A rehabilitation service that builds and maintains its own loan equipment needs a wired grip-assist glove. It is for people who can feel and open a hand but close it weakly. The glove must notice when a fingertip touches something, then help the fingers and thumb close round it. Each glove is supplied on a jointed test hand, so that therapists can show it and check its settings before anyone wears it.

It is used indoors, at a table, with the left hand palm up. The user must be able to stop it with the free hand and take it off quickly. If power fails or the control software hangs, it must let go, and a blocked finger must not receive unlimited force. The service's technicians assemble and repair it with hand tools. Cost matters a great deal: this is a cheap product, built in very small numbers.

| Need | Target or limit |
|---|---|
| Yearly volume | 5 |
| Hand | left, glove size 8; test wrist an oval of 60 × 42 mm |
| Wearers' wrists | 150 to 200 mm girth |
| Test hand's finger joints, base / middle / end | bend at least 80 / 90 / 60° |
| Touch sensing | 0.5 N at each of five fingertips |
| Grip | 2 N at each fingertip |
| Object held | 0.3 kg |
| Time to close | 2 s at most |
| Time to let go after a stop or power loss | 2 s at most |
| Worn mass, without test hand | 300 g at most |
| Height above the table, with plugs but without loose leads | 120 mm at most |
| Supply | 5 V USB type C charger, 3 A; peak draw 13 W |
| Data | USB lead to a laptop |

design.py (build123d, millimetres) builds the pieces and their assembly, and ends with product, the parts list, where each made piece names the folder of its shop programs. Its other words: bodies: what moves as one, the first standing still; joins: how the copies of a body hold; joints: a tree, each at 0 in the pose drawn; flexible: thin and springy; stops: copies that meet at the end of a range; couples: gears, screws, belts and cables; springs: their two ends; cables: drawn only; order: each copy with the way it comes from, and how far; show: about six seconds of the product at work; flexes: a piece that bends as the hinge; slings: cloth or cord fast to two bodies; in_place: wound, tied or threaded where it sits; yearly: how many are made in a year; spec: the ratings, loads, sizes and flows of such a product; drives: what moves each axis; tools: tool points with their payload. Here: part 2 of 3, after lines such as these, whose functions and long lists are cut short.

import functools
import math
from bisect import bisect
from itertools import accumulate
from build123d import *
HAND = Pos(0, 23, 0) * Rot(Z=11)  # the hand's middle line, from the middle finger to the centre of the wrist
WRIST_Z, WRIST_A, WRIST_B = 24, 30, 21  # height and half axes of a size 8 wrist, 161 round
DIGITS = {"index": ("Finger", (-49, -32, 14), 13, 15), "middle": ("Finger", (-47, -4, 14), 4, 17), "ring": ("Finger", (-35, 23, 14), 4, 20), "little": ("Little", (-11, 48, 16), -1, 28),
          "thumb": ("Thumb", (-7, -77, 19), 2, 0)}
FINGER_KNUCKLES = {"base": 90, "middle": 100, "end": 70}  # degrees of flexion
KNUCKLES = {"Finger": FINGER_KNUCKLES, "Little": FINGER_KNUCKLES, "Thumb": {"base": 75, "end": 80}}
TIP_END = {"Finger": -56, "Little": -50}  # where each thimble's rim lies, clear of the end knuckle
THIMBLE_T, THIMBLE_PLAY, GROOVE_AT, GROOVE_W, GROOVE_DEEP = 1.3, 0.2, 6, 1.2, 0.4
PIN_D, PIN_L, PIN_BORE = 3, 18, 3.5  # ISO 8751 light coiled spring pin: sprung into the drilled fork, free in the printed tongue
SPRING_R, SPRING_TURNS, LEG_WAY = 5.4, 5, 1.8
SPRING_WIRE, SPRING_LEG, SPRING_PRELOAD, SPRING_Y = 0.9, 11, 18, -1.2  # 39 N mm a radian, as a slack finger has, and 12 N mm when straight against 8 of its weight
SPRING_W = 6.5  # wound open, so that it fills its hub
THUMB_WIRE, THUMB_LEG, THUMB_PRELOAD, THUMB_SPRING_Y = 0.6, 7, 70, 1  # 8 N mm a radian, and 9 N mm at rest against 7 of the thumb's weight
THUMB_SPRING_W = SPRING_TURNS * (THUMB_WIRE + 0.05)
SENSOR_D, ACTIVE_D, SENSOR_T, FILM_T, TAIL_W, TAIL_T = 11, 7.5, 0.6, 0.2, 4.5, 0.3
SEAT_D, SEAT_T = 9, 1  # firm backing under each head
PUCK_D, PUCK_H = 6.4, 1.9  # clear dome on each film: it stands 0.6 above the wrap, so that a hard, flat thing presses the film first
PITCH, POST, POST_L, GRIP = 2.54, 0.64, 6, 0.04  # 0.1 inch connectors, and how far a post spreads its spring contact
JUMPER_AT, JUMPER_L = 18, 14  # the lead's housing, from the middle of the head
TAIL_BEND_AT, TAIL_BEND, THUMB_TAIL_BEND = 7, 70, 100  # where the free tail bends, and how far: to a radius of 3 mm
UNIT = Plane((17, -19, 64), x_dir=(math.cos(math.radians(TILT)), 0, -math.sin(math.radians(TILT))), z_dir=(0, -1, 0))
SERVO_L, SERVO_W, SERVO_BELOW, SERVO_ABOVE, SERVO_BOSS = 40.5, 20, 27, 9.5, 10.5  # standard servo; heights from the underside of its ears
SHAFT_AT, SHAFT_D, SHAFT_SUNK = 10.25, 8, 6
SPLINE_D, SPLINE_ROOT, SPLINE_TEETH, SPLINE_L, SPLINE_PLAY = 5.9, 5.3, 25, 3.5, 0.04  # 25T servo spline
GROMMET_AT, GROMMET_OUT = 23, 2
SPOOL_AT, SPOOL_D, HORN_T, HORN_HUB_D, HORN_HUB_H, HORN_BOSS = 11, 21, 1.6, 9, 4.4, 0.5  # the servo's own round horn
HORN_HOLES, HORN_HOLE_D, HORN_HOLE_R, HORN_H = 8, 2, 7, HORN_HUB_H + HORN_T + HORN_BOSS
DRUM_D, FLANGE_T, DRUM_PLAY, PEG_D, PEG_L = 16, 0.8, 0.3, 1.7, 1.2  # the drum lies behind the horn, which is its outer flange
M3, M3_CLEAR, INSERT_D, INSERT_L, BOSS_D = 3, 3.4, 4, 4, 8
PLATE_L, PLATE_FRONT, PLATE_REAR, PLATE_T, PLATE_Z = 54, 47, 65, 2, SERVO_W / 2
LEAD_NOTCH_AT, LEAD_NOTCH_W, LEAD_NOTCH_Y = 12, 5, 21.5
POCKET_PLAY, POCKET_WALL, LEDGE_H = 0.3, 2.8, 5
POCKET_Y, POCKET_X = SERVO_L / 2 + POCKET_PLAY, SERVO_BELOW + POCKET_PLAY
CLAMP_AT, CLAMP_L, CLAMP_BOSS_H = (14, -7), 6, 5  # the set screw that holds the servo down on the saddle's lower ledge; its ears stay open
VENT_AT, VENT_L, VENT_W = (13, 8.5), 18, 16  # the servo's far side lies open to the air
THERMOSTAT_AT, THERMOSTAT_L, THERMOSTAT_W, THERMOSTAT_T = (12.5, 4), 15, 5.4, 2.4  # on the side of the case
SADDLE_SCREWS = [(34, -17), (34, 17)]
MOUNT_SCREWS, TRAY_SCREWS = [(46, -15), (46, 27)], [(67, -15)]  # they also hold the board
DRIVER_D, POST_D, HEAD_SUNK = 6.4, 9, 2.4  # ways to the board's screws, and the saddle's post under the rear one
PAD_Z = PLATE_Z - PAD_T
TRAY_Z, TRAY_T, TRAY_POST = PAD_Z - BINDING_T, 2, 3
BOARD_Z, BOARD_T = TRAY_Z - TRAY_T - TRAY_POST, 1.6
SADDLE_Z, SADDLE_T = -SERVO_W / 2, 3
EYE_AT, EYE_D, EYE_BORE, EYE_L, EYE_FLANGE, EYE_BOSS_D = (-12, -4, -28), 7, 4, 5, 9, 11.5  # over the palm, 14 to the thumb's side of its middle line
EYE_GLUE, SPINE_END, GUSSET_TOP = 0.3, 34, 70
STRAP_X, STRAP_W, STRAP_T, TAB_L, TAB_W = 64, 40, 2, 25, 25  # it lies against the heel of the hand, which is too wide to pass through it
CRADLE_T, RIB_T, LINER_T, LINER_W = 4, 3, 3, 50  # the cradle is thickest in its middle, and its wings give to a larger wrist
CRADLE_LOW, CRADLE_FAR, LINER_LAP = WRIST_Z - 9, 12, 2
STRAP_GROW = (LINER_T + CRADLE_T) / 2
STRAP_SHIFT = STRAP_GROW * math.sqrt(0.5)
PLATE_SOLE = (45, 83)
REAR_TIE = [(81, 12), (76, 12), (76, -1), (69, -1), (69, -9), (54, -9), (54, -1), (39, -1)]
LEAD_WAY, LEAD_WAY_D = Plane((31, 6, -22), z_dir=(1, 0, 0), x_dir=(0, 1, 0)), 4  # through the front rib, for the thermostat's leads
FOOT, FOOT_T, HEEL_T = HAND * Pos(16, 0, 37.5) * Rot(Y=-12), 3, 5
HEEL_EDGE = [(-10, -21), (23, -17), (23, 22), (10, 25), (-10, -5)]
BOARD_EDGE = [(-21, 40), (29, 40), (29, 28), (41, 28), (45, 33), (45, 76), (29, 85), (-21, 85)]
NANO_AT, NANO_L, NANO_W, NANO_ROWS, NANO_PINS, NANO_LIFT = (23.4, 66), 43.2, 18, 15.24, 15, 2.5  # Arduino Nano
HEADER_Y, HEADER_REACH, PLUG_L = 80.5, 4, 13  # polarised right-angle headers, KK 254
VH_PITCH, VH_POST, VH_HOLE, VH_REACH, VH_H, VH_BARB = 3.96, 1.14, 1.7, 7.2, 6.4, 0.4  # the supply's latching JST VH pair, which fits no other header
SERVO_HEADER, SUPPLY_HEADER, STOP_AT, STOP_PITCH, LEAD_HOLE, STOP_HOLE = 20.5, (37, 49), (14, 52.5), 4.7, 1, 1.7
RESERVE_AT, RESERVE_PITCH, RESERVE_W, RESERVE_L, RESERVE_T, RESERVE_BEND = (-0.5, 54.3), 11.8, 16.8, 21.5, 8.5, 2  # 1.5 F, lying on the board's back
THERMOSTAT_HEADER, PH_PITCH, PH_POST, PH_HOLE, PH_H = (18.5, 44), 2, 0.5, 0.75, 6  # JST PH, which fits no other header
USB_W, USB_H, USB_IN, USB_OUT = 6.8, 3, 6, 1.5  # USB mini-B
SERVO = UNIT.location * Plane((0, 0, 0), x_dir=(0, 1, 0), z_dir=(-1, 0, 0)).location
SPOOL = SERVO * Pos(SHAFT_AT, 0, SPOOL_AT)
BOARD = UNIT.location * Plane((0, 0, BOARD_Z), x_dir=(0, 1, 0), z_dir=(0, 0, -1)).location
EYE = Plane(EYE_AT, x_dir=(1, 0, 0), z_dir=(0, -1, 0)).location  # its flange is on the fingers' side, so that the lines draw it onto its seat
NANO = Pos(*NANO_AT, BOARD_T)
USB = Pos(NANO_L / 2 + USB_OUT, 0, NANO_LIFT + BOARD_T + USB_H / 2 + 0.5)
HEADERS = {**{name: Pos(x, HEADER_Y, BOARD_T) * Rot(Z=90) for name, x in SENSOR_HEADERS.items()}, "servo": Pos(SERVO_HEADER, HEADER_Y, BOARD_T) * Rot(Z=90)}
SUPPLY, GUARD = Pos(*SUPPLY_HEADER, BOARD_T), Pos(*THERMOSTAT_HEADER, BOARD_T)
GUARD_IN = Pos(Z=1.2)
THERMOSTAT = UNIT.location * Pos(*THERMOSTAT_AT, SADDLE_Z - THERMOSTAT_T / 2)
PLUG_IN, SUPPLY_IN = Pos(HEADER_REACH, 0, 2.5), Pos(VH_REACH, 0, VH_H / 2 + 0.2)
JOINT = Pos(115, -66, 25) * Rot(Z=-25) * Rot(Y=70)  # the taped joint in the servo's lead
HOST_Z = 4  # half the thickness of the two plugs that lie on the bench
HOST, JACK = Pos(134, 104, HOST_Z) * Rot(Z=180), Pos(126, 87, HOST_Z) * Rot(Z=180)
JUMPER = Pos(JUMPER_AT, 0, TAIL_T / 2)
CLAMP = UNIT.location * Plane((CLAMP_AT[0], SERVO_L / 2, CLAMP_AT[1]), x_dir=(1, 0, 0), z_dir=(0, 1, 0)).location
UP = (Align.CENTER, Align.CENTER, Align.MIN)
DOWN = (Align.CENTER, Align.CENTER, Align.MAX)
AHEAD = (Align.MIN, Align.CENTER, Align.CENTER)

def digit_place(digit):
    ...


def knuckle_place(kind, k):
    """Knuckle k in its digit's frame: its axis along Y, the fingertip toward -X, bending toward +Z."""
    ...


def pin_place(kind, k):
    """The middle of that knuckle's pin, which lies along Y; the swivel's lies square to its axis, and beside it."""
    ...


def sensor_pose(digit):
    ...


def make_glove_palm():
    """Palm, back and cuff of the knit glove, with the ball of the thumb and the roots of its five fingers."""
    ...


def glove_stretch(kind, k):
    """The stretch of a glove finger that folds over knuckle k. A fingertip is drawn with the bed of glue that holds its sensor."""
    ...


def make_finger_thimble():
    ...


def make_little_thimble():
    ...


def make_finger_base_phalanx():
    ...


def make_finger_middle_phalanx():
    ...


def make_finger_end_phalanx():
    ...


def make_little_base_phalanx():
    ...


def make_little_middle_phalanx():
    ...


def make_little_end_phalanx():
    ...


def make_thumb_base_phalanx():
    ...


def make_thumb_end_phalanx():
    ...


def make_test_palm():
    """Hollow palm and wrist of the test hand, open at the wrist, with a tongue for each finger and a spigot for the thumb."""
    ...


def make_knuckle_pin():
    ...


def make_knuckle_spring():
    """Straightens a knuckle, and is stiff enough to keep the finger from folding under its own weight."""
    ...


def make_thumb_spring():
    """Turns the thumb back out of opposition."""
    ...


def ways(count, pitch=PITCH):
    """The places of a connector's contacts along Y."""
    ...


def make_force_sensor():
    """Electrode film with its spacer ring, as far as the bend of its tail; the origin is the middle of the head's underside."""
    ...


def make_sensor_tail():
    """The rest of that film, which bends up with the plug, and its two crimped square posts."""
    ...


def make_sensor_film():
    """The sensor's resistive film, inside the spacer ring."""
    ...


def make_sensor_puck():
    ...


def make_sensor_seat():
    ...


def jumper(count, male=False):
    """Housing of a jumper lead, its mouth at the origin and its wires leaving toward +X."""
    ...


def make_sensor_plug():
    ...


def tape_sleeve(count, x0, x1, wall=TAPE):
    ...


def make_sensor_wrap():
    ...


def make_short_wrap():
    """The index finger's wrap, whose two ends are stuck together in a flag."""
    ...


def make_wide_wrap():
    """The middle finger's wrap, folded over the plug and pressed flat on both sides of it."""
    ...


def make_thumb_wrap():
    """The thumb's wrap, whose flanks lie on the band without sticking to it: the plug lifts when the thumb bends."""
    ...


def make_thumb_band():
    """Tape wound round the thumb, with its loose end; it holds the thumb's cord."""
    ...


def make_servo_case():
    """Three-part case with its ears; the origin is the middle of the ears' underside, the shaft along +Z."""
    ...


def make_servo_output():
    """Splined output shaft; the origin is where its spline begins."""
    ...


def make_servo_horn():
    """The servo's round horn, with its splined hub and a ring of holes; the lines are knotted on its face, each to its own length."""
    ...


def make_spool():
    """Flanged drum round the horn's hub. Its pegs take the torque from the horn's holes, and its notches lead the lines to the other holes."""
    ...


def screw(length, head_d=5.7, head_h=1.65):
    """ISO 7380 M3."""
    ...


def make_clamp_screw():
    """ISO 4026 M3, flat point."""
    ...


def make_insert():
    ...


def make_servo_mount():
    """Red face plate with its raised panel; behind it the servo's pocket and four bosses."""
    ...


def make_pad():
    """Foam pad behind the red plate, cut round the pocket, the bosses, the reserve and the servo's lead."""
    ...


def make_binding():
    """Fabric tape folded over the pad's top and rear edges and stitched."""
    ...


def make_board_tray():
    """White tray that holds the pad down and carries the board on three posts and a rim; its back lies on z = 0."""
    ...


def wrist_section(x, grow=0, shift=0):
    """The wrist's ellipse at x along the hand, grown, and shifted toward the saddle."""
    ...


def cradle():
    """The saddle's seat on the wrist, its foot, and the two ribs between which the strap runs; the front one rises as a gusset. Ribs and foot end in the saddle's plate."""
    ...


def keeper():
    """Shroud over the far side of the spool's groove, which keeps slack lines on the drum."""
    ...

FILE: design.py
def make_saddle():
    """The lines draw the servo into the corner of its plate and lower ledge, where the clamp screw holds it without play. It carries the line guide and the keeper, and seats the unit on the wrist and the palm."""
    x, y, z = EYE_AT
    wall_y, back, nose, boss = POCKET_Y + POCKET_WALL, SADDLE_Z - SADDLE_T, -SERVO_ABOVE - POCKET_PLAY, EYE_BOSS_D / 2
    corner = lambda along, up: tuple(UNIT.to_local_coords(Vector(along, 0, up)))[:2]
    with BuildPart() as part:
        with BuildSketch(Plane.XY.offset(SADDLE_Z)) as outline:
            Polygon((0, -wall_y), (SADDLE_SCREWS[0][0], -wall_y), *[corner(along, CRADLE_LOW) for along in PLATE_SOLE], *REAR_TIE, (REAR_TIE[-1][0], wall_y), (0, wall_y),
                    (nose, SHAFT_AT + 8), (nose, y + 1), (x + EYE_FLANGE / 2 + 1, y + 1), (x + EYE_FLANGE / 2 + 1, y - 1), align=None)
            fillet([v for v in outline.vertices() if v.X > 1], 2)
            with Locations(VENT_AT):
                RectangleRounded(VENT_L, VENT_W, 1.5, mode=Mode.SUBTRACT)
        extrude(amount=-SADDLE_T)
        for side, face in ((1, POCKET_Y), (-1, SERVO_L / 2)):  # ledges, with a lead-in for the servo
            with BuildSketch(Plane.YZ):
                with BuildLine():
                    top = SADDLE_Z + LEDGE_H
                    Polyline((side * face, SADDLE_Z), (side * wall_y, SADDLE_Z), (side * wall_y, top), (side * (face + 1), top), (side * face, top - 1), close=True)
                make_face()
            extrude(amount=SERVO_BELOW, dir=(1, 0, 0))
        with Locations(UNIT.location.inverse() * CLAMP * Pos(Z=POCKET_PLAY)):
            Cylinder(BOSS_D / 2, CLAMP_BOSS_H, align=UP)
            Cylinder(INSERT_D / 2, CLAMP_BOSS_H, align=UP, mode=Mode.SUBTRACT)
        with BuildSketch(Plane.XZ.offset(-y)):  # spine and boss of the line guide, with a lip that keeps the servo in
            Polygon((SPINE_END, SADDLE_Z), (nose, SADDLE_Z), (nose, SADDLE_Z + 2), (x - 2, SADDLE_Z + 2), (x - 2, z - boss + 1), (x + 2, z - boss + 0.5), (SPINE_END, back - 2 * SADDLE_T), align=None)
            with Locations((x, z)):
                Circle(boss)
        extrude(amount=1 - EYE_L)
        with Locations(EYE):
            Cylinder((EYE_D + EYE_GLUE) / 2, 2 * EYE_L, mode=Mode.SUBTRACT)
        add(UNIT.location.inverse() * SPOOL * keeper())
        add(UNIT.location.inverse() * cradle())
        add(UNIT.location.inverse() * extrude(wrist_section(STRAP_X - LINER_W / 2, LINER_T), LINER_W, mode=Mode.PRIVATE), mode=Mode.SUBTRACT)
        with Locations(LEAD_WAY):
            Cylinder(LEAD_WAY_D / 2, 4 * RIB_T, mode=Mode.SUBTRACT)
        with Locations(*[(*at, SADDLE_Z) for at in TRAY_SCREWS]):
            Cylinder(POST_D / 2, BOARD_Z - BOARD_T - SADDLE_Z, align=UP)
        with Locations(*SADDLE_SCREWS, *TRAY_SCREWS):
            Cylinder(M3_CLEAR / 2, -2 * back, mode=Mode.SUBTRACT)
        with Locations(*[(*at, back + HEAD_SUNK) for at in TRAY_SCREWS], (*MOUNT_SCREWS[0], SADDLE_Z), (*SADDLE_SCREWS[0], back)):
            Cylinder(DRIVER_D / 2, WRIST_A, align=DOWN, mode=Mode.SUBTRACT)
    return part.part


def make_heel_pad():
    """Foam under the saddle's foot."""
    with BuildPart() as part:
        with BuildSketch() as outline:
            Polygon(*HEEL_EDGE, align=None)
            fillet(outline.vertices(), 3)
        extrude(amount=HEEL_T)
    return part.part


def make_liner():
    """A length of foam tape in the cradle, which covers its edges and the driver's holes."""
    x0 = STRAP_X - LINER_W / 2
    with BuildPart() as part:
        extrude(wrist_section(x0, LINER_T), LINER_W)
        extrude(wrist_section(x0), LINER_W, mode=Mode.SUBTRACT)
        with Locations(HAND * Pos(x0, CRADLE_FAR + LINER_LAP, CRADLE_LOW - LINER_LAP)):
            Box(LINER_W, 60, 60, align=(Align.MIN, Align.MAX, Align.MIN), mode=Mode.INTERSECT)
    return part.part


def make_eyelet():
    """Ceramic thread guide with a bell-mouthed bore; its flange stands on z = 0."""
    with BuildPart() as part:
        Cylinder(EYE_FLANGE / 2, 1, align=UP)
        Cylinder(EYE_D / 2, EYE_L - 1, align=DOWN)
        Hole(EYE_BORE / 2)
        fillet(part.edges().filter_by(GeomType.CIRCLE).group_by(SortBy.RADIUS)[0], 1.3)
    return part.part


def make_wrist_strap():
    """Hook-and-loop strap for wrists of 150 to 200, lapped on the little finger's side. One pull on its tab frees the unit and slackens every line, with or without power."""
    x0, lap_end = STRAP_X - STRAP_W / 2, WRIST_Z - 9
    with BuildPart() as part:
        extrude(wrist_section(x0, STRAP_GROW + 2 * STRAP_T, STRAP_SHIFT), STRAP_W)
        with Locations(HAND * Pos(x0, -22, lap_end)):
            Box(STRAP_W, 80, 60, align=Align.MIN, mode=Mode.INTERSECT)
        with BuildSketch(Plane(HAND).offset(lap_end)):
            with Locations((STRAP_X, 0)):
                RectangleRounded(TAB_W, WRIST_A + TAB_L, 6, align=(Align.CENTER, Align.MIN))
        extrude(amount=STRAP_T)
        extrude(wrist_section(x0, STRAP_GROW + STRAP_T, STRAP_SHIFT), STRAP_W)
        extrude(wrist_section(x0, STRAP_GROW, STRAP_SHIFT), STRAP_W, mode=Mode.SUBTRACT)
    return part.part


# ---------------------------------------------------------------- electronics
def contacts(name):
    return 3 if name == "servo" else 2


def make_carrier_board():
    with BuildPart() as part:
        with BuildSketch():
            Polygon(*BOARD_EDGE, align=None)
            with Locations(*[(y, x) for x, y in MOUNT_SCREWS + TRAY_SCREWS]):
                Circle(3.2 / 2, mode=Mode.SUBTRACT)
            with Locations(NANO_AT):
                with GridLocations(PITCH, NANO_ROWS, NANO_PINS, 2):
                    Circle(LEAD_HOLE / 2, mode=Mode.SUBTRACT)
            with Locations(*[tuple((place * Pos(Y=y)).position)[:2] for name, place in HEADERS.items() for y in ways(contacts(name))]):
                Circle(LEAD_HOLE / 2, mode=Mode.SUBTRACT)
            with Locations(SUPPLY_HEADER):
                with GridLocations(1, VH_PITCH, 1, 2):
                    Circle(VH_HOLE / 2, mode=Mode.SUBTRACT)
            with Locations(STOP_AT):
                with GridLocations(STOP_PITCH, 1, 3, 1):
                    Circle(STOP_HOLE / 2, mode=Mode.SUBTRACT)
            for centre, pitch, hole in ((RESERVE_AT, RESERVE_PITCH, LEAD_HOLE), (THERMOSTAT_HEADER, PH_PITCH, PH_HOLE)):
                with Locations(centre):
                    with GridLocations(pitch, 1, 2, 1):
                        Circle(hole / 2, mode=Mode.SUBTRACT)
        extrude(amount=BOARD_T)
    return part.part


def make_controller():
    """Arduino Nano on its two pin strips, the USB socket toward +X."""
    top = NANO_LIFT + BOARD_T
    with BuildPart() as part:
        with GridLocations(1, NANO_ROWS, 1, 2):
            Box(NANO_PINS * PITCH, PITCH, NANO_LIFT, align=UP)
        with Locations((0, 0, NANO_LIFT)):
            Box(NANO_L, NANO_W, BOARD_T, align=UP)
        with Locations((0, 0, -3)):
            with GridLocations(PITCH, NANO_ROWS, NANO_PINS, 2):
                Box(POST, POST, top + 4, align=UP)
        with Locations((3, 0, top)):
            Box(7, 7, 1.1, rotation=(0, 0, 45), align=UP)
        with Locations((-7, 0, top)):
            Box(3.5, 6, 2, align=UP)
        with Locations(USB):
            Box(9, USB_W + 1, USB_H + 1, align=(Align.MAX, Align.CENTER, Align.CENTER))
            Box(2 * USB_IN, USB_W + 0.1, USB_H - GRIP, mode=Mode.SUBTRACT)
    return part.part


def header(count):
    """Right-angle header with a polarising tongue; its pins leave toward +X."""
    z = PLUG_IN.position.Z
    with BuildPart() as part:
        with Locations((HEADER_REACH, 0, 0)):
            Box(PITCH, count * PITCH, z + 3.4, align=(Align.MAX, Align.CENTER, Align.MIN))
        with Locations((HEADER_REACH, 0, z + 2.9)):
            Box(7, (count - 1) * PITCH, 1, align=AHEAD)
        with Locations(*[(0, y, z + POST / 2) for y in ways(count)]):
            Box(POST, POST, z + 3.3, align=DOWN)
            Box(HEADER_REACH + 6, POST, POST, align=(Align.MIN, Align.CENTER, Align.MAX))
    return part.part


def header_plug(count):
    """Crimp housing whose two ribs straddle the header's tongue."""
    with BuildPart() as part:
        Box(PLUG_L, count * PITCH + 0.5, 4.8, align=AHEAD)
        with Locations(*[(0, side * (count * PITCH - 0.4) / 2, 2.8) for side in (-1, 1)]):
            Box(7, 0.9, 0.8, align=AHEAD)
        with Locations(*[(0, y, 0) for y in ways(count)]):
            Box(14, POST - GRIP, POST - GRIP, mode=Mode.SUBTRACT)
        with Locations(*[(PLUG_L, y, 0) for y in ways(count)]):
            Box(8, 1.9, 2.6, mode=Mode.SUBTRACT)
        with Locations(*[(5, y, -2.4) for y in ways(count)]):  # latch windows
            Box(4, 1.2, 1, mode=Mode.SUBTRACT)
    return part.part


def make_supply_header():
    """Right-angle JST VH header; the barb on its tongue drops behind the plug's ramp."""
    z, tongue = SUPPLY_IN.position.Z, SUPPLY_IN.position.Z + VH_H / 2 + VH_BARB + 0.2
    with BuildPart() as part:
        with Locations((VH_REACH, 0, 0)):
            Box(3.2, 2 * VH_PITCH, tongue + 1, align=(Align.MAX, Align.CENTER, Align.MIN))
        with BuildSketch(Plane.XZ):
            with BuildLine():
                Polyline((VH_REACH, tongue), (VH_REACH + 5, tongue), (VH_REACH + 5.2, tongue - VH_BARB - 0.1), (VH_REACH + 6.4, tongue), (VH_REACH + 6.4, tongue + 1), (VH_REACH, tongue + 1), close=True)
            make_face()
        extrude(amount=2.9, both=True)
        with Locations(*[(0, y, z + VH_POST / 2) for y in ways(2, VH_PITCH)]):
            Box(VH_POST, VH_POST, z + 3.7, align=DOWN)
            Box(VH_REACH + 7.7, VH_POST, VH_POST, align=(Align.MIN, Align.CENTER, Align.MAX))
    return part.part


def make_supply_plug():
    """JST VH crimp housing with its locking ramp."""
    with BuildPart() as part:
        Box(PLUG_L, 2 * VH_PITCH, VH_H, align=AHEAD)
        with BuildSketch(Plane.XZ):
            Polygon((3, VH_H / 2), (4.9, VH_H / 2), (4.8, VH_H / 2 + VH_BARB + 0.1), align=None)
        extrude(amount=2.9, both=True)
        with Locations(*[(0, y, 0) for y in ways(2, VH_PITCH)]):
            Box(16, VH_POST - GRIP, VH_POST - GRIP, mode=Mode.SUBTRACT)
        with Locations(*[(PLUG_L, y, 0) for y in ways(2, VH_PITCH)]):
            Box(8, 2.9, 3.6, mode=Mode.SUBTRACT)
    return part.part


def make_stop_switch():
    """Rocker switch in the servo's feed, which faces the free hand and is struck off with a fingertip or knuckle."""
    with BuildPart() as part:
        Box(13, 8, 10, align=UP)
        with BuildSketch(Plane.XZ):
            Polygon((-5.5, 10), (5.5, 10), (5, 13.5), (0, 11.5), (-5.5, 11), align=None)
        extrude(amount=3.2, both=True)
        with GridLocations(STOP_PITCH, 1, 3, 1):
            Box(1.3, 0.8, 3.5, align=DOWN)
    return part.part


def make_reserve():
    """Two supercapacitor cells in one sleeve, with their leads bent up into the board's back."""
    with BuildPart() as part:
        with BuildSketch(Plane.XZ.offset(RESERVE_BEND)):
            with Locations((0, -RESERVE_T / 2)):
                SlotOverall(RESERVE_W, RESERVE_T)
        extrude(amount=RESERVE_L)
        with Locations(*[(x, POST / 2, -RESERVE_T / 2) for x in ways(2, RESERVE_PITCH)]):
            Box(POST, RESERVE_BEND + POST, POST, align=(Align.CENTER, Align.MAX, Align.MIN))
            Box(POST, POST, RESERVE_T / 2 + BOARD_T + 1, align=(Align.CENTER, Align.MAX, Align.MIN))
    return part.part


def make_thermostat():
    """Bimetal switch in a flat case; its leads leave toward +X."""
    with BuildPart() as part:
        Box(THERMOSTAT_L, THERMOSTAT_W, THERMOSTAT_T)
        fillet(part.edges().filter_by(Axis.X), 0.6)
    return part.part


def make_thermostat_header():
    """Upright JST PH header; the slot in its shroud takes the plug's key."""
    floor = GUARD_IN.position.Z
    with BuildPart() as part:
        Box(PH_PITCH + 3.9, 4.5, PH_H, align=UP)
        with Locations(GUARD_IN):
            Box(PH_PITCH + 2.9, 3.5, PH_H, align=UP, mode=Mode.SUBTRACT)
            Box(1.2, 4.5, PH_H, align=(Align.CENTER, Align.MIN, Align.MIN), mode=Mode.SUBTRACT)
        with Locations(*[(x, 0, floor + 4) for x in ways(2, PH_PITCH)]):
            Box(PH_POST, PH_POST, floor + 7.4, align=DOWN)
    return part.part


def make_thermostat_plug():
    with BuildPart() as part:
        Box(PH_PITCH + 2.8, 3.4, PH_H + 0.8, align=UP)
        Box(1, 2.2, PH_H + 0.8, align=(Align.CENTER, Align.MIN, Align.MIN))
        with Locations(*[(x, 0, 0) for x in ways(2, PH_PITCH)]):
            Box(PH_POST - GRIP, PH_POST - GRIP, 9, mode=Mode.SUBTRACT)
        with Locations(*[(x, 0, PH_H + 0.8) for x in ways(2, PH_PITCH)]):
            Box(1.4, 2, 4, mode=Mode.SUBTRACT)
    return part.part


def make_host_plug():
    """USB type A plug at the tether's far end; the origin is where the cable enters."""
    with BuildPart() as part:
        with BuildSketch(Plane.YZ):
            Circle(2.5)
        extrude(amount=8, taper=-6)
        with BuildSketch(Plane.YZ.offset(8)):
            RectangleRounded(16, 2 * HOST_Z, 2.5)
        extrude(amount=20)
        with Locations((28, 0, 0)):
            Box(12, 12, 4.5, align=AHEAD)
        with Locations((31, 0, 0.9)):
            Box(9, 11.3, 2, align=AHEAD, mode=Mode.SUBTRACT)
    return part.part


def make_supply_jack():
    """In-line USB type C power socket: its two 5.1 k resistors draw 5 V from any charger, either way up, and never more; the origin is where the cable enters."""
    with BuildPart() as part:
        with BuildSketch(Plane.YZ):
            Circle(2.5)
        extrude(amount=8, taper=-6)
        with BuildSketch(Plane.YZ.offset(8)):
            RectangleRounded(13, 2 * HOST_Z, 3)
        extrude(amount=20)
        with BuildSketch(Plane.YZ.offset(28)):
            SlotOverall(8.34, 2.56)
            Rectangle(6.69, 0.7, mode=Mode.SUBTRACT)
        extrude(amount=-6.2, mode=Mode.SUBTRACT)
    return part.part


def make_usb_plug():
    """Mini-B plug with its moulded grip and strain relief; the origin is the socket's mouth."""
    with BuildPart() as part:
        with Locations((-USB_IN, 0, 0)):
            Box(USB_IN + 5, USB_W, USB_H, align=AHEAD)
        with BuildSketch(Plane.YZ.offset(5)):
            RectangleRounded(11, 7.5, 2.5)
        extrude(amount=15)
        with BuildSketch(Plane.YZ.offset(20)):
            Circle(3.5)
        extrude(amount=10, taper=6)
        for x in (22, 24.5, 27):
            with BuildSketch(Plane.YZ.offset(x)):
                Circle(4)
                Circle(2.2, mode=Mode.SUBTRACT)
            extrude(amount=0.8, mode=Mode.SUBTRACT)
    return part.part


# ---------------------------------------------------------------- assembly
def of_kind(kind):
    return [digit for digit in DIGITS if DIGITS[digit][0] == kind]


ALL_KNUCKLES = [(digit, k, name) for digit, (kind, *_) in DIGITS.items() for k, name in enumerate(KNUCKLES[kind])]
KNUCKLE_AT = {(digit, k): digit_place(digit) * knuckle_place(DIGITS[digit][0], k) for digit, k, _ in ALL_KNUCKLES}
PIN_AT = {(digit, k): digit_place(digit) * pin_place(DIGITS[digit][0], k) for digit, k in KNUCKLE_AT}
OPPOSITION = ("thumb", 0)
SPRING_AT = {key: place * Pos(Y=SPRING_Y) for key, place in KNUCKLE_AT.items() if key != OPPOSITION}
THUMB_SPRING_AT = KNUCKLE_AT[OPPOSITION] * Pos(Y=THUMB_SPRING_Y)
SENSOR_AT = {digit: digit_place(digit) * sensor_pose(digit) for digit in DIGITS}
BEHIND = Rot(X=180)

if __name__ == "__main__":
    fingers, little, thumb = [digit_place(digit) for digit in of_kind("Finger")], digit_place("little"), digit_place("thumb")
    unit = UNIT.location
    bones = make_finger_base_phalanx(), make_finger_middle_phalanx(), make_finger_end_phalanx()
    knit = [glove_stretch("Finger", k) for k in range(3)]
    pin, spring, insert = make_knuckle_pin(), make_knuckle_spring(), make_insert()
    seat, sensor, film, plug, wrap = make_sensor_seat(), make_force_sensor(), make_sensor_film(), make_sensor_plug(), make_sensor_wrap()
    small_header, small_plug, short_screw, long_screw = header(2), header_plug(2), screw(10), screw(12)
    saddle_screw, cap, puck, tail = screw(8), make_finger_thimble(), make_sensor_puck(), make_sensor_tail()
    assembly = Compound(children=[
        make_test_palm(),  # Test palm-1
        *[place * bones[0] for place in fingers],  # Finger base phalanx
        *[place * bones[1] for place in fingers],  # Finger middle phalanx
        *[place * bones[2] for place in fingers],  # Finger end phalanx
        little * make_little_base_phalanx(),  # Little base phalanx-1
        little * make_little_middle_phalanx(),  # Little middle phalanx-1
        little * make_little_end_phalanx(),  # Little end phalanx-1
        thumb * make_thumb_base_phalanx(),  # Thumb base phalanx-1
        thumb * make_thumb_end_phalanx(),  # Thumb end phalanx-1
        *[place * Pos(Y=PIN_L / 2) * Rot(X=90) * pin for place in PIN_AT.values()],  # Knuckle pin
        *[place * spring for place in SPRING_AT.values()],  # Knuckle spring
        THUMB_SPRING_AT * make_thumb_spring(),  # Thumb spring-1
        *[place * cap for place in fingers],  # Finger thimble
        little * make_little_thimble(),  # Little thimble-1
        make_glove_palm(),  # Glove palm-1
        *[place * knit[0] for place in fingers],  # Glove finger base
        *[place * knit[1] for place in fingers],  # Glove finger middle
        *[place * knit[2] for place in fingers],  # Glove finger end
        little * glove_stretch("Little", 0),  # Glove little base-1
        little * glove_stretch("Little", 1),  # Glove little middle-1
        little * glove_stretch("Little", 2),  # Glove little end-1
        thumb * glove_stretch("Thumb", 0),  # Glove thumb base-1
        thumb * glove_stretch("Thumb", 1),  # Glove thumb end-1
        *[place * Pos(Z=-SEAT_T) * seat for place in SENSOR_AT.values()],  # Sensor seat
        *[place * sensor for place in SENSOR_AT.values()],  # Force sensor
        *[place * tail for place in SENSOR_AT.values()],  # Sensor tail
        *[place * Pos(Z=TAIL_T) * film for place in SENSOR_AT.values()],  # Sensor film
        *[place * Pos(Z=TAIL_T + FILM_T) * puck for place in SENSOR_AT.values()],  # Sensor puck
        *[place * JUMPER * plug for place in SENSOR_AT.values()],  # Sensor plug
        SENSOR_AT["index"] * JUMPER * make_short_wrap(),  # Short wrap-1
        SENSOR_AT["middle"] * JUMPER * make_wide_wrap(),  # Wide wrap-1
        *[SENSOR_AT[digit] * JUMPER * wrap for digit in ("ring", "little")],  # Sensor wrap
        SENSOR_AT["thumb"] * JUMPER * make_thumb_wrap(),  # Thumb wrap-1
        thumb * make_thumb_band(),  # Thumb band-1
        unit * make_servo_mount(),  # Servo mount-1
        SERVO * make_servo_case(),  # Servo case-1
        SPOOL * make_servo_output(),  # Servo output-1
        SPOOL * make_servo_horn(),  # Servo horn-1
        SPOOL * make_spool(),  # Spool-1
        SPOOL * Pos(Z=HORN_H) * screw(8),  # Spool screw-1
        unit * Pos(Z=PAD_Z) * make_pad(),  # Pad-1
        unit * Pos(Z=PAD_Z) * make_binding(),  # Binding-1
        unit * Pos(Z=TRAY_Z) * make_board_tray(),  # Board tray-1
        unit * make_saddle(),  # Saddle-1
        unit * EYE * make_eyelet(),  # Eyelet-1
        FOOT * make_heel_pad(),  # Heel pad-1
        make_liner(),  # Liner-1
        make_wrist_strap(),  # Wrist strap-1
        *[unit * Pos(*at, z) * BEHIND * insert for places, z in ((MOUNT_SCREWS, TRAY_Z), (SADDLE_SCREWS, SADDLE_Z), (TRAY_SCREWS, BOARD_Z)) for at in places],  # Insert
        CLAMP * Pos(Z=POCKET_PLAY) * BEHIND * insert,  # Insert-6
        CLAMP * Pos(Z=CLAMP_L) * make_clamp_screw(),  # Clamp screw-1
        *[unit * Pos(*at, BOARD_Z - BOARD_T) * BEHIND * long_screw for at in MOUNT_SCREWS],  # Mount screw
        *[unit * Pos(*at, SADDLE_Z - SADDLE_T + HEAD_SUNK) * BEHIND * short_screw for at in TRAY_SCREWS],  # Board screw
        *[unit * Pos(*at, SADDLE_Z - SADDLE_T) * BEHIND * saddle_screw for at in SADDLE_SCREWS],  # Saddle screw
        BOARD * make_carrier_board(),  # Carrier board-1
        BOARD * NANO * make_controller(),  # Controller-1
        BOARD * Pos(*STOP_AT, BOARD_T) * make_stop_switch(),  # Stop switch-1
        *[BOARD * HEADERS[digit] * small_header for digit in DIGITS],  # Sensor header
        *[BOARD * HEADERS[digit] * PLUG_IN * small_plug for digit in DIGITS],  # Lead plug
        BOARD * HEADERS["servo"] * header(3),  # Servo header-1
        BOARD * HEADERS["servo"] * PLUG_IN * header_plug(3),  # Jumper plug-1
        BOARD * SUPPLY * make_supply_header(),  # Supply header-1
        BOARD * SUPPLY * SUPPLY_IN * make_supply_plug(),  # Supply plug-1
        BOARD * Pos(RESERVE_AT) * make_reserve(),  # Reserve-1
        THERMOSTAT * make_thermostat(),  # Thermostat-1
        BOARD * GUARD * make_thermostat_header(),  # Thermostat header-1
        BOARD * GUARD * GUARD_IN * make_thermostat_plug(),  # Thermostat plug-1
        BOARD * NANO * USB * make_usb_plug(),  # USB plug-1
        HOST * make_host_plug(),  # Host plug-1
        JACK * make_supply_jack(),  # Supply jack-1
        JOINT * jumper(3),  # Servo plug-1
        JOINT * Rot(Z=180) * jumper(3, male=True),  # Jumper pins-1
        JOINT * tape_sleeve(3, -JUMPER_L + 2, JUMPER_L - 4),  # Joint wrap-1
    ])


# ---------------------------------------------------------------- lines and leads
LINE_D, CORD_D, WIRE_D = 0.6, 1, 1.3
SERVO_TRAVEL = 540  # a winch servo in the standard case; its own end of travel stops the fingers short of the wrist unit
RATED, STALL = 0.3, 0.9  # N m on the 5 V rail: 35 and 106 N at the drum
TAKE_UP = math.radians(SERVO_TRAVEL) * ((DRUM_D + LINE_D) / 2 + LINE_D / 3)  # 80 mm; the last half turn lies on the first
# Forces at the drum, which are 1.6 times the lines' because of the eyelet: the empty hand takes 9 N at half stroke and 17 N when closed. The program stops at 30 N, 2 to 3 N on each fingertip, or at 4 N on any one sensor.
# The board's guard is set to 32 to 37 N; before it has tripped the pull reaches 42 N at the program's speed, and 55 N on a hard block at full speed.
# Each finger's line (nylon, 180 N) is tied round its thimble, leaves the knit beside the sensor, and bows by its slack on its way to the eyelet. The slack sets how far each finger closes.
# The thumb's is tied to the top of its band, and needs only 20 mm. It is elastic (clear TPU, about 0.1 N a mm), so that it leaves the drum free and holds a pinch of about 2 N
LINE_LEAVES = {"Finger": (-61, 8.5, 6.5), "Little": (-55, -6, 7.5), "Thumb": (-14, 7.5, 11)}
LOOP_R, LOOP_FROM, LOOP_STEP = {"Finger": (9.1, 9.1), "Little": (9, 8.1)}, 30, 52  # half axes of the loop in the thimble's groove, the angle of its knot, and its steps
LINE_TAIL = {"Finger": [(0, (-15, 11.3, 0)), (1, (-35, 11.3, 0)), (1, (-49, 10.9, 0))], "Little": [(0, (-12, -10.3, 0)), (1, (-30, -10.3, 0)), (1, (-43, -9.9, 0))]}  # its end is threaded back through the knit
LINE_BOW = {"index": (-1, 2, -8), "middle": (6, -9, -9), "ring": (8, 21, -10), "little": (25, 16, -10), "thumb": (0, -6, 5)}
CURL = {"base": 1, "middle": 0.47, "end": 0.02}  # how the springs share the pull in the empty hand, by the line's lever at each knuckle
PINCH = 69  # the swivel's angle at which the thumb's sensor meets the side of the closed index finger's tip
EYE_MOUTH = (UNIT.location * EYE * Pos(-1, 0, 2)).position


def at(place, x=0, y=0, z=0):
    return (place * Pos(x, y, z)).position


def heading(place, x=0, y=0, z=0):
    return at(place, x, y, z) - place.position


def link(digit, k):
    """The body beyond knuckle k; -1 is the fingertip."""
    return f"{digit} {list(KNUCKLES[DIGITS[digit][0]])[k]}"


def plug_body(digit):
    """Each plug hangs on its sensor's tail."""
    return f"{digit} plug"

def line_length(digit, curl):
    """From the fingertip to the eyelet, with the base knuckle bent by curl degrees."""
    tip = free_line(digit) @ 0
    for k, share in reversed(list(enumerate(CURL.values()))):
        tip = at(KNUCKLE_AT[digit, k] * Rot(Y=curl * share) * KNUCKLE_AT[digit, k].inverse(), *tip)
    return (tip - EYE_MOUTH).length


@functools.cache
def free_line(digit):
    """The slack line from the digit to the eyelet."""
    leaves = at(digit_place(digit), *LINE_LEAVES[DIGITS[digit][0]])
    return Edge.make_bezier(leaves, (leaves + EYE_MOUTH) / 2 + 2 * Vector(LINE_BOW[digit]), EYE_MOUTH)


@functools.cache
def closed(digit):
    """A finger's base angle once the spool has wound in its line."""
    return next(curl for curl in range(FINGER_KNUCKLES["base"]) if line_length(digit, curl + 0.5) < free_line(digit).length - TAKE_UP)


def cable(d, finish, *points):
    """Points are (body, place) or (body, place, direction); without a direction the cable runs smoothly through."""
    spots, through = [Vector(p[1]) for p in points], []
    for k, point in enumerate(points):
        way = Vector(point[2]) if len(point) > 2 else sum(((b - a).normalized() for a, b in zip(spots[max(k - 1, 0):k + 1], spots[max(k - 1, 0) + 1:k + 2])), Vector())
        if spots[k].Z < WIRE_D:  # it lies on the bench
            way.Z = 0
        through.append([point[0], [round(v, 2) for v in spots[k]], [round(v, 3) for v in way.normalized()]])
    return {"d": d, "finish": finish, "through": through}


def still(route, dx=0, dy=0, dz=0):
    return [("frame", (x + dx, y + dy, z + dz)) for x, y, z in route]


def thimble_loop(digit):
    """A finger's line along the side of the finger, where it keeps the thimble on, and from its knot round the thimble's groove."""
    kind = DIGITS[digit][0]
    if kind not in TIP_END:
        return []
    (wide, high), place = LOOP_R[kind], digit_place(digit) * Pos(X=TIP_END[kind] - GROOVE_AT)
    side, turns = math.copysign(wide, LINE_LEAVES[kind][1]), [math.radians(LOOP_FROM + LOOP_STEP * k) for k in range(7)]
    tail = [(link(digit, k), at(digit_place(digit), *spot)) for k, spot in LINE_TAIL[kind]]
    return tail + [(link(digit, -1), at(place, 0, side * math.cos(t), high * math.sin(t)), heading(place, 0, -side * math.sin(t), high * math.cos(t))) for t in turns]


def tendon(digit, lane, hole):
    """From the thimble or the band, through open air to the eyelet, through the keeper's mouth, round the drum and into a notch."""
    d, eye, line = CORD_D if digit == "thumb" else LINE_D, UNIT.location * EYE * Pos(lane * LINE_D, 0, 0), free_line(digit)
    drum = lambda angle: SPOOL * Rot(Z=angle) * Pos((DRUM_D + d) / 2, 0, HORN_HUB_H - (lane + 2) * LINE_D - d / 2 - 0.1)
    wound = lambda on, angle: (on, drum(angle).position, heading(drum(angle), y=-1))
    return cable(d, "white plastic", *thimble_loop(digit), (link(digit, 0 if digit == "thumb" else -1), line @ 0, line % 0),
                 ("frame", line @ 0.97 + heading(eye, x=lane * LINE_D / 2), line % 0.97), ("frame", at(eye, 0, 0, -2), heading(eye, z=-1)),
                 wound("frame", 42), wound("frame", 20), *[wound("spool", -360 * k / HORN_HOLES) for k in range(hole + 1)])


def leaving(body, plug, length, way, out=3):
    """A wire's first two points, out of the back of a plug."""
    return [(body, at(plug, length - 1, way), heading(plug, x=1)), (body, at(plug, length + out, way), heading(plug, x=1))]


def entering(plug, length, way, out=3):
    return [(body, spot, -direction) for body, spot, direction in leaving("frame", plug, length, way, out)[::-1]]


def sensor_lead(digit, pole, finish, on_finger, route):
    """One wire from a sensor's plug, along the finger and round the hand to the board."""
    way = ways(2)[pole]
    return cable(WIRE_D, finish, *leaving(plug_body(digit), SENSOR_AT[digit] * JUMPER, JUMPER_L, way, 2), *[(link(digit, 0), spot) for spot in on_finger], *route,
                 *entering(BOARD * HEADERS[digit] * PLUG_IN, PLUG_L, way, 2))


def on_hand(route):
    return [at(HAND, *spot) for spot in route]


def behind_the_hand(lane):
    """Four wires lie loose on the bench in a loop beside the little finger, which a fist draws in, and pass under the wrist."""
    gap = 1.5 * lane
    return still(on_hand([(-30 + gap, 46 - 0.3 * gap, 0.7), (-14 + 0.8 * gap, 72 - 0.6 * gap, 0.7), (16, 82 - gap, 0.7), (42 - 0.8 * gap, 60 - 0.6 * gap, 0.7), (60 - 0.7 * gap, 38 - 0.7 * gap, 0.7),
                          (80, 28 - gap, 0.7), (92.5 - gap, 12, 0.7), (92.5 - gap, -14, 0.7)]))


def thermostat_lead(pole):
    """Along the saddle's plate, through its front rib and into the plug."""
    way, hole = ways(2, PH_PITCH)[pole], UNIT.location * LEAD_WAY.location
    through = [("frame", at(hole, 0.7 * way, 0, z), heading(hole, z=1)) for z in (-RIB_T, RIB_T)]
    return cable(WIRE_D, "white plastic", ("frame", at(THERMOSTAT, THERMOSTAT_L / 2, way, -0.5), heading(THERMOSTAT, x=0.5, z=-1)), *through,
                 *entering(BOARD * GUARD * GUARD_IN * Pos(X=way) * Rot(Y=-90), PH_H, 0, 1.5))


def servo_wire(k, finish):
    """One core of the servo's flat lead: out of the grommet, through the notch, and round its loop to the taped joint."""
    side, unit = (k - 1) * WIRE_D, UNIT.location
    start = [("frame", at(unit, GROMMET_AT, SERVO_L / 2 + GROMMET_OUT - 0.5, side), heading(unit, y=1)), ("frame", at(unit, GROMMET_AT - 4.5, POCKET_Y + 6, side + 2), heading(unit, -0.9, 0.2, 0.4)),
             ("frame", at(unit, LEAD_NOTCH_AT + side, LEAD_NOTCH_Y + 4, PLATE_Z - 0.5), heading(unit, -0.15, 0, 1)), ("frame", at(unit, LEAD_NOTCH_AT - 0.5 + side, LEAD_NOTCH_Y + 9.5, PLATE_Z + 5), heading(unit, 0, 1, 0.25))]
    loop = [(x + side * dx, y + side * dy, z + side * dz) for (x, y, z), (dx, dy, dz) in SERVO_LOOP]
    return cable(WIRE_D, finish, *start, *still(loop), *entering(JOINT, JUMPER_L, ways(3)[k], 1))


def jumper_wire(k, finish, route):
    return cable(WIRE_D, finish, *leaving("frame", JOINT * Rot(Z=180), JUMPER_L, -ways(3)[k], 1), *still(route), *entering(BOARD * HEADERS["servo"] * PLUG_IN, PLUG_L, -ways(3)[k], 2))


# The servo lead's loop: each place, and which way its three cores lie side by side there
SERVO_LOOP = [((43, -36, 99), (0.8, -0.5, -0.3)), ((55, -39, 106), (0.3, -0.9, -0.2)), ((69, -43, 101), (0, -0.9, -0.4)), ((85, -50, 83), (-0.4, -0.5, -0.8)), ((98, -56, 77), (-0.4, -0.1, -0.9)), ((109, -66, 66), (-0.6, 0.1, -0.8)),
              ((129, -88, 41), (-0.7, 0.2, -0.7)), ((143, -106, 20), (-0.9, 0.4, -0.1)), ((137, -102, 9), (-0.5, 0.3, 0.8)), ((127, -87, 4), (-0.3, 0.2, 0.9)), ((122.5, -74, 3.5), (-0.6, -0.3, 0.7))]
GREY, ORANGE, YELLOW, VIOLET, RED = "#55585c plastic", "#f28a1e plastic", "#f2c41e plastic", "#a98bc4 plastic", "#d8281e plastic"
YELLOW_RUN = [(114, 10, 36), (106, 44, 41), (84, 74, 41), (46, 76, 37), (22, 78, 29), (4, 74, 30)]

# Rails. Feed: 5 V, 3 A from a USB type C charger, by the supply jack and its white lead to J7, then fuse F1, clamp diode D2 and stop switch SW1.
#   Servo: the feed through relay K1 to J6 (2.5 A at stall, for about 25 ms before the guard trips), back through shunt R6.
#   Reserve: 4.8 V on C5, 1.5 F, charged from the feed through D3 and R13 in 45 s; Nano A6 reads it, and the program grips only when it is full.
#   Logic: 5 V, 0.1 A through D1, ahead of the stop switch, or from the blue USB tether.
# Servo (motor, gears and potentiometer; no brake): pulse from Nano D9 through R7 and K1, by J6, the black, red and white jumpers, the taped joint and its own lead.
#   Once a grip is made the program eases it to 0.25 A, 1.25 W, and the friction of gears and eyelet holds the rest: the case stays about 20 K over the room.
# Sensors: 5 V to each through J1 to J5, back to Nano A0 to A4 over 10 k; index violet and orange, middle and ring grey, little yellow, thumb blue and orange.
# Release button SW2: Nano D2.
# Guard, which needs no program: when K1 drops it cuts the servo from the feed and from the Nano, and gives it the reserve and the 1 ms pulse of timer U3.
#   The servo pays the lines out in 1.5 s, which takes 0.3 V off the reserve, and cannot wind them in. Nano A7 reads the coil. K1 drops
#   - with stop switch SW1, or when the supply is lost;
#   - when the servo's mean current (R6, amplifier U1; also to Nano A5) passes 0.9 to 1 A (reference U4, whatever the feed does): comparator U2 latches until SW1 has been off;
#   - when the thermostat on the servo's case opens at 55 C, by its two white leads to J8.
CABLES = [
    *[tendon(*way) for way in (("little", -2, 2), ("ring", -1, 2), ("middle", 0, 1), ("index", 1, 0), ("thumb", 2, 0))],
    sensor_lead("index", 0, VIOLET, [(-54, -59, 16)], still([(-46, -73, 8), (-33, -85, 1.5), (-19, -88, 0.7), (-6, -83, 0.7), (8, -70, 0.7), (23, -53, 0.7), (32, -36, 0.7), (47, -23, 0.7), (70, -28, 0.7), (86, -30, 4), (102, -25, 11), (113, -17, 17)])),
    sensor_lead("index", 1, ORANGE, [(-50, -53, 18)], still([(-34, -49.5, 12), (-16, -42, 2), (10, -35, 0.7), (45, -20, 0.7), (76, -14, 0.7), (98, -17, 2.5), (112, -18, 8), (117, -12, 16)])),
    *[sensor_lead("middle", pole, GREY, on_hand([(-71 + 2 * pole, -22 + pole, 19), (-67 + 2 * pole, -21, 9)]), still(on_hand([(-61 + 2 * pole, -13, 0.7), (-52 + 2 * pole, 8, 0.7)])) + behind_the_hand(2 + pole)
                  + still([(97 - 1.5 * pole, 11 - pole, 0.7), (105, 3 - pole, 2 + 1.5 * pole), (109.5, -4.5, 6.5 + pole)])) for pole in (0, 1)],
    *[sensor_lead("ring", pole, GREY, on_hand([(-52 + 2 * pole, 8.5 + 0.5 * pole, 20 + pole)]), still(on_hand([(-49 + 2 * pole, 9.5, 10), (-45 + 2 * pole, 17, 0.7)])) + behind_the_hand(pole)
                  + still([(99.5 - 1.5 * pole, 13 - pole, 0.7), (104 + pole, 3, 0.7), (106 + 0.5 * pole, -5.5, 2 + pole)])) for pole in (0, 1)],
    sensor_lead("little", 0, YELLOW, [(-24, 56, 31)], still([(-12, 64, 31), *YELLOW_RUN[::-1], (128, 2, 28), (141, -9, 20), (128, -15, 13)])),
    sensor_lead("little", 1, YELLOW, [(-25, 58, 31.5)], still([(-13, 65, 31), *YELLOW_RUN[::-1]], dy=0.8, dz=1.2) + still([(124, 1, 34), (128, -9, 27), (119, -13, 17)])),
    sensor_lead("thumb", 0, "#2f62c4 plastic", [(14, -60, 32)], still([(23, -67, 25), (29, -74, 16), (37, -87, 7), (47, -96, 2.5), (57, -100, 2), (68, -96, 4), (80, -84, 10), (92, -66, 19), (102, -46, 25), (114, -24, 25), (117.5, -14.5, 25)])),
    sensor_lead("thumb", 1, ORANGE, [(15, -57, 31.5)], still([(27, -64, 22), (38, -64, 15), (54, -62, 10), (78, -56, 6), (98, -51, 3), (104, -59, 5), (96, -63, 15), (97, -53, 24), (107, -33, 29), (119, -17, 29)])),
    thermostat_lead(0), thermostat_lead(1),
    servo_wire(0, ORANGE), servo_wire(1, RED), servo_wire(2, "#5a3a28 plastic"),
    jumper_wire(0, "white plastic", [(111, -56, 46), (116, -35, 41), (122, -18, 36)]),
    jumper_wire(1, RED, [(109.5, -58, 46.5), (113, -43, 47), (117, -28, 43), (122, -16, 37.5)]),
    jumper_wire(2, "black plastic", [(110.5, -56, 48.5), (115, -45, 44), (119, -31, 40), (124, -17, 39)]),
    cable(3.8, "#8fc0e0 plastic", *leaving("frame", BOARD * NANO * USB, 30, 0), *still([(133, -4, 121), (149, 4, 130), (164, 18, 129), (168, 40, 114), (162, 72, 68), (156, 98, 22)]), *entering(HOST * Rot(Z=180), 0, 0, 4)),
    *[cable(WIRE_D + 0.3, "white plastic", *leaving("frame", BOARD * SUPPLY * SUPPLY_IN, PLUG_L, way), *still([(98, -1, 106), (113, 16, 101), (136, 54, 68), (145, 81, 22)], dx=-0.7 * way, dy=0.3 * way),
            *entering(JACK * Rot(Z=180), 0, 0.42 * way, 4)) for way in ways(2, VH_PITCH)],
]


# ---------------------------------------------------------------- product
def copies(piece, count):
    return [f"{piece}-{k + 1}" for k in range(count)]


def bone(digit, k):
    kind = DIGITS[digit][0]
    return f"{kind} {list(KNUCKLES[kind])[k]} phalanx-{of_kind(kind).index(digit) + 1}"


def stretch(digit, k):
    kind = DIGITS[digit][0]
    return f"Glove {kind.lower()} {list(KNUCKLES[kind])[k]}-{of_kind(kind).index(digit) + 1}"


def inner_link(digit, k):
    return link(digit, k - 1) if k else "frame"


def inner_bone(digit, k):
    return bone(digit, k - 1) if k else "Test palm-1"


def step(pieces, place, travel, x=0, y=0, z=0):
    return {"put": pieces, "from": [round(v, 4) for v in heading(place, x, y, z)], "travel": travel}


def spring_copy(key):
    return "Thumb spring-1" if key == OPPOSITION else f"Knuckle spring-{list(SPRING_AT).index(key) + 1}"


def finger_steps(digit):
    """Spring onto its hub, fork or socket over both, pin through."""
    for key in [key for key in KNUCKLE_AT if key[0] == digit]:
        place = KNUCKLE_AT[key]
        if key == OPPOSITION:
            yield step([spring_copy(key)], place, 20, y=1)
            yield step([bone(*key)], place, 20, y=1)
        else:
            yield {"put": [spring_copy(key)], "path": [list(heading(place, y=8.5)), list(heading(place, x=-25))]}
            yield step([bone(*key)], place, 25, x=-1)
        yield step([f"Knuckle pin-{KNUCKLE_NO[key]}"], PIN_AT[key], 24, y=-1 if key == ("thumb", 1) or digit == "index" else 1)


def bought(name, finish, material, grams):
    return {"bought": name, "finish": finish, "material": material, "grams": grams}


def made(name, material, finish):
    return {name: {"folder": name.lower().replace(" ", "_"), "material": material, "finish": finish}}


KNUCKLE_NO = {key: n + 1 for n, key in enumerate(KNUCKLE_AT)}
DIGIT_NO = {digit: n + 1 for n, digit in enumerate(DIGITS)}
FINGERS = [digit for digit in DIGITS if digit != "thumb"]
WRAP = dict(zip(DIGITS, ["Short wrap-1", "Wide wrap-1", *copies("Sensor wrap", 2), "Thumb wrap-1"]))
THIMBLE = dict(zip(FINGERS, [*copies("Finger thimble", 3), "Little thimble-1"]))
ON_TIP = {digit: [f"{piece}-{n}" for piece in ("Sensor seat", "Force sensor", "Sensor film", "Sensor puck")] + [THIMBLE.get(digit)] * (digit in THIMBLE) for digit, n in DIGIT_NO.items()}
ON_BOARD = ["Controller-1", "Stop switch-1", "Servo header-1", "Supply header-1", "Thermostat header-1", *copies("Sensor header", 5)]
GLOVE = ["Glove palm-1", *[stretch(digit, k) for digit, k in KNUCKLE_AT]]
BLACK_KNIT, BLACK, WHITE, BLUE = "#2b2c2e fabric", "#1f2022 plastic", "#ecebe4 plastic", "#8fc0e0 plastic"
KNIT_GLOVE, SERVO_NAME, FSR = "knitted nylon glove, 13 gauge, left hand, size 8", "standard-size analogue sail-winch servo, 1.5 turns, 4.8 to 6 V, 2.5 A, 0.9 N m at 4.8 V", "force-sensing resistor, 11 mm head, 0.2 to 50 N, with 0.64 mm posts"
TAPE_NAME = "white cloth tape, 25 mm"
BACK = UNIT.location * BEHIND
LIFTED = {"thumb end": {"after": {"thumb tail": THUMB_TAIL_BEND}}}  # the band pushes the thumb's plug up as its end knuckle bends

product = {
    "name": "Grip-assist sensor glove on its test hand",
    "yearly": 5,
    "pieces": {
        **made("Test palm", "PA12", "#d8d6cf plastic"),
        **{name: entry for kind in KNUCKLES for knuckle in KNUCKLES[kind] for name, entry in made(f"{kind} {knuckle} phalanx", "PA12", "#d8d6cf plastic").items()},
        **made("Knuckle spring", "spring steel", "steel"),
        **made("Thumb spring", "spring steel", "steel"),
        **made("Finger thimble", "PA12", "#d8d6cf plastic"),
        **made("Little thimble", "PA12", "#d8d6cf plastic"),
        **made("Sensor seat", "acrylic", "#77797c plastic"),
        **made("Servo mount", "PETG", "#e0282c plastic"),
        **made("Spool", "PA12", "#34363a plastic"),
        **made("Pad", "foam", BLACK_KNIT),
        **made("Heel pad", "foam", BLACK_KNIT),
        **made("Board tray", "PETG", "#e2ded2 plastic"),
        **made("Saddle", "PA12", WHITE),
        **made("Carrier board", "FR4", WHITE),
        "Knuckle pin": bought(f"coiled spring pin ISO 8751 {PIN_D} x {PIN_L}", "steel", "spring steel", 0.4),
        "Insert": {"bought": f"INSERT M3x{INSERT_L}"},
        "Spool screw": {"bought": "ISO7380 M3x8", "finish": "blackened steel"},  # with a nylon locking patch
        "Mount screw": {"bought": "ISO7380 M3x12"},
        "Board screw": {"bought": "ISO7380 M3x10"},
        "Saddle screw": {"bought": "ISO7380 M3x8"},
        "Clamp screw": {"bought": f"ISO4026 M3x{CLAMP_L}"},
        # One seamless glove, drawn as its palm and a stretch over each knuckle
        "Glove palm": bought(KNIT_GLOVE, BLACK_KNIT, "fabric", 12),
        **{f"Glove {kind.lower()} {knuckle}": bought(KNIT_GLOVE, BLACK_KNIT, "fabric", 0.9) for kind in KNUCKLES for knuckle in KNUCKLES[kind]},
        "Force sensor": {**bought(FSR, "#e4e4de plastic", "PET", 0.05), "flexible": True},
        "Sensor tail": {**bought(FSR, "#e4e4de plastic", "PET", 0.05), "flexible": True},
        "Sensor film": bought(FSR, "#77797c plastic", "PET", 0.02),
        "Sensor puck": bought(f"self-adhesive polyurethane dome bumper, {PUCK_D} x {PUCK_H} mm", "clear", "TPU", 0.04),
        "Sensor plug": bought("jumper lead, 2-way 2.54 mm socket", "#3c3e42 plastic", "PA6", 0.3),
        "Short wrap": bought(TAPE_NAME, "#f1efe6 fabric", "fabric", 0.1),
        "Wide wrap": bought(TAPE_NAME, "#f1efe6 fabric", "fabric", 0.15),
        "Sensor wrap": bought(TAPE_NAME, "#f1efe6 fabric", "fabric", 0.15),
        "Thumb wrap": bought(TAPE_NAME, "#e6e3d9 fabric", "fabric", 0.3),
        "Joint wrap": bought(TAPE_NAME, "#f1efe6 fabric", "fabric", 0.2),
        "Thumb band": bought(TAPE_NAME, "#e6e3d9 fabric", "fabric", 1.2),
        "Binding": bought("fleece binding tape, 25 mm", BLACK_KNIT, "fabric", 1.5),
        "Wrist strap": bought("double-sided hook-and-loop strap with a pull tab, 40 x 290 mm", BLACK_KNIT, "fabric", 7),
        "Liner": bought("self-adhesive foam padding tape, 50 x 3 mm", BLACK_KNIT, "foam", 1),
        "Servo case": bought(SERVO_NAME, "#2e3032 plastic", "ABS", 52),
        "Servo output": {**bought(SERVO_NAME, "brass", "brass", 3), "threads": [{"male": False, "d": M3, "pitch": 0.5, "from": [0, 0, SPLINE_L], "to": [0, 0, SPLINE_L - 6]}]},
        "Servo horn": bought("round horn, 21 mm, 25T, as sold with the servo", "#34363a plastic", "PA6", 0.8),
        "Servo plug": bought("plug of the servo's lead, 3-way 2.54 mm", BLACK, "PA6", 0.4),
        "Jumper pins": bought("jumper lead, 3-way 2.54 mm pins", WHITE, "PA6", 0.4),
        "Eyelet": bought("alumina thread eyelet, 4 mm bore", WHITE, "ceramic", 0.5),
        "Controller": bought("Arduino Nano, 5 V, 16 MHz", "#1d5f9e plastic", "FR4", 7),
        "Stop switch": bought("miniature rocker switch, latching, 6 A", "#b8231c plastic", "PA6", 2),
        "Reserve": bought("supercapacitor module, 1.5 F 5.4 V, 0.12 ohm, horizontal", "#1c3f7a plastic", "aluminium", 4),
        "Thermostat": bought("bimetal thermostat, normally closed, opens at 55 C, 2 A", WHITE, "PBT-GF30", 0.8),
        "Thermostat header": bought("JST PH upright header, 2-way 2 mm, 2 A", WHITE, "PA6", 0.2),
        "Thermostat plug": bought("JST PH crimp plug, 2-way 2 mm, 2 A", WHITE, "PA6", 0.1),
        "Sensor header": bought("polarised right-angle header, 2-way 2.54 mm, 4 A", WHITE, "PA6", 0.3),
        "Servo header": bought("polarised right-angle header, 3-way 2.54 mm, 4 A", WHITE, "PA6", 0.4),
        "Supply header": bought("JST VH locking right-angle header, 2-way 3.96 mm, 10 A", WHITE, "PA6", 0.8),
        "Lead plug": bought("keyed crimp plug, 2-way 2.54 mm, 4 A", "#6c6660 plastic", "PA6", 0.4),
        "Jumper plug": bought("keyed crimp plug, 3-way 2.54 mm, 4 A", "#6c6660 plastic", "PA6", 0.6),
        "Supply plug": bought("JST VH crimp plug, 2-way 3.96 mm, 10 A", WHITE, "PA6", 0.9),
        "USB plug": bought("mini-B plug of the USB cable", BLUE, "PVC", 3),
        "Host plug": bought("type A plug of the USB cable", BLUE, "PVC", 6),
        "Supply jack": bought("in-line USB type C power socket, 5 V 3 A", WHITE, "PVC", 5),
    },
    "bodies": {
        "frame": ["Test palm-1", "Glove palm-1", "Servo mount-1"],
        "spool": ["Servo output-1", "Servo horn-1", "Spool-1", "Spool screw-1"],
        **{link(*key): [bone(*key), stretch(*key), f"Knuckle pin-{n}", spring_copy(key)]
           + ON_TIP[key[0]] * (link(*key) == link(key[0], -1)) + ["Thumb band-1"] * (key == OPPOSITION) for key, n in KNUCKLE_NO.items()},
        **{plug_body(digit): [f"Sensor tail-{n}", f"Sensor plug-{n}", WRAP[digit]] for digit, n in DIGIT_NO.items()},
    },
    "joins": [
        *[[f"Knuckle pin-{n}", bone(*key), "press"] for key, n in KNUCKLE_NO.items()],
        # Thimbles and seats are glued; sensors, pucks and tape are self-adhesive. No plug is stuck to a digit: it slides and lifts as the knuckles bend, so the tail isn't creased
        *[[copy, stretch(digit, -1), "glue"] for digit, copy in THIMBLE.items()],
        *[join for digit, n in DIGIT_NO.items() for join in (
            [f"Sensor seat-{n}", stretch(digit, -1), "glue"], [f"Force sensor-{n}", f"Sensor seat-{n}", "glue"], [f"Sensor puck-{n}", f"Sensor film-{n}", "glue"],
            [WRAP[digit], f"Sensor plug-{n}", "glue"], [f"Sensor plug-{n}", f"Sensor tail-{n}", "press"])],
        ["Glove palm-1", "Test palm-1", "press"], *[[stretch(*key), bone(*key), "press"] for key in KNUCKLE_AT],  # the knit only clings by its stretch, and pulls off by hand
        ["Thumb band-1", stretch("thumb", 0), "glue"],
        *[[copy, "Servo mount-1", "press"] for copy in copies("Insert", 4)], ["Insert-5", "Board tray-1", "press"], ["Insert-6", "Saddle-1", "press"],  # knurled, and melted in
        ["Pad-1", "Servo mount-1", "glue"], ["Binding-1", "Pad-1", "sew"], ["Eyelet-1", "Saddle-1", "glue"], ["Thermostat-1", "Servo case-1", "glue"],
        ["Spool-1", "Servo horn-1", "glue"], ["Heel pad-1", "Saddle-1", "glue"], ["Liner-1", "Saddle-1", "glue"],
        ["Wrist strap-1", "Saddle-1", "tie"], ["Wrist strap-1", "Glove palm-1", "tie"],  # shut by its hook-and-loop lap
        *[[copy, "Carrier board-1", "solder"] for copy in (*ON_BOARD, "Reserve-1")],
        # Plugs hold by their spring contacts, and pull off by hand
        *[[f"Lead plug-{n}", f"Sensor header-{n}", "press"] for n in DIGIT_NO.values()],
        ["Jumper plug-1", "Servo header-1", "press"], ["Supply plug-1", "Supply header-1", "snap"], ["USB plug-1", "Controller-1", "press"], ["Thermostat plug-1", "Thermostat header-1", "press"],
        ["Servo plug-1", "Jumper pins-1", "press"], ["Joint wrap-1", "Servo plug-1", "glue"],
    ],
    "joints": [
        {"name": "servo", "type": "hinge", "on": "frame", "moves": "spool", "at": list(SPOOL.position), "axis": list(heading(SPOOL, z=-1)), "range": [0, SERVO_TRAVEL]},
        *[{"name": link(digit, k), "type": "hinge", "on": inner_link(digit, k), "moves": link(digit, k), "at": list(KNUCKLE_AT[digit, k].position), "axis": list(heading(KNUCKLE_AT[digit, k], y=1)),
           "range": [0, KNUCKLES[DIGITS[digit][0]][name]], **LIFTED.get(link(digit, k), {})} for digit, k, name in ALL_KNUCKLES],
        *[{"name": f"{digit} tail", "type": "hinge", "on": link(digit, -1), "moves": plug_body(digit), "at": list(at(SENSOR_AT[digit], TAIL_BEND_AT, 0, TAIL_T / 2)), "axis": list(heading(SENSOR_AT[digit], y=-1)),
           "range": [0, THUMB_TAIL_BEND if digit == "thumb" else TAIL_BEND], "flexes": f"Sensor tail-{n}"} for digit, n in DIGIT_NO.items()],
    ],
    # A knuckle butts when straight; at full flexion only the folded knit ends its range
    "stops": [*[{"joint": link(*key), "at": 0, "between": [bone(*key), inner_bone(*key)]} for key in SPRING_AT],
              *[{"joint": link(*OPPOSITION), "at": end, "between": [f"Knuckle pin-{KNUCKLE_NO[OPPOSITION]}", "Test palm-1"]} for end in (0, KNUCKLES["Thumb"]["base"])]],
    # Each finger has one line and takes the shape of what it grips: where that stops a bone, the next ones curl further. The ratios are those of the empty hand over the whole stroke
    # No line crosses the thumb's end knuckle: a pinch presses it against its stop
    "couples": [*[{"follows": link(digit, k), "drive": "servo", "ratio": round(closed(digit) * share / SERVO_TRAVEL, 4), "cable": True} for digit in FINGERS for k, share in enumerate(CURL.values())],
                {"follows": link(*OPPOSITION), "drive": "servo", "ratio": round(PINCH / SERVO_TRAVEL, 4), "cable": True}],
    "springs": [*[{"copy": spring_copy(key), "from": [inner_link(*key), list(at(place, SPRING_LEG, SPRING_W, -SPRING_R))], "to": [link(*key), list(at(place, -SPRING_LEG, 0, -SPRING_R))]} for key, place in SPRING_AT.items()],
                {"copy": spring_copy(OPPOSITION), "from": ["frame", list(at(THUMB_SPRING_AT, THUMB_LEG, -THUMB_SPRING_W, -SPRING_R))], "to": [link(*OPPOSITION), list(at(THUMB_SPRING_AT, -THUMB_LEG, 0, -SPRING_R))]}],
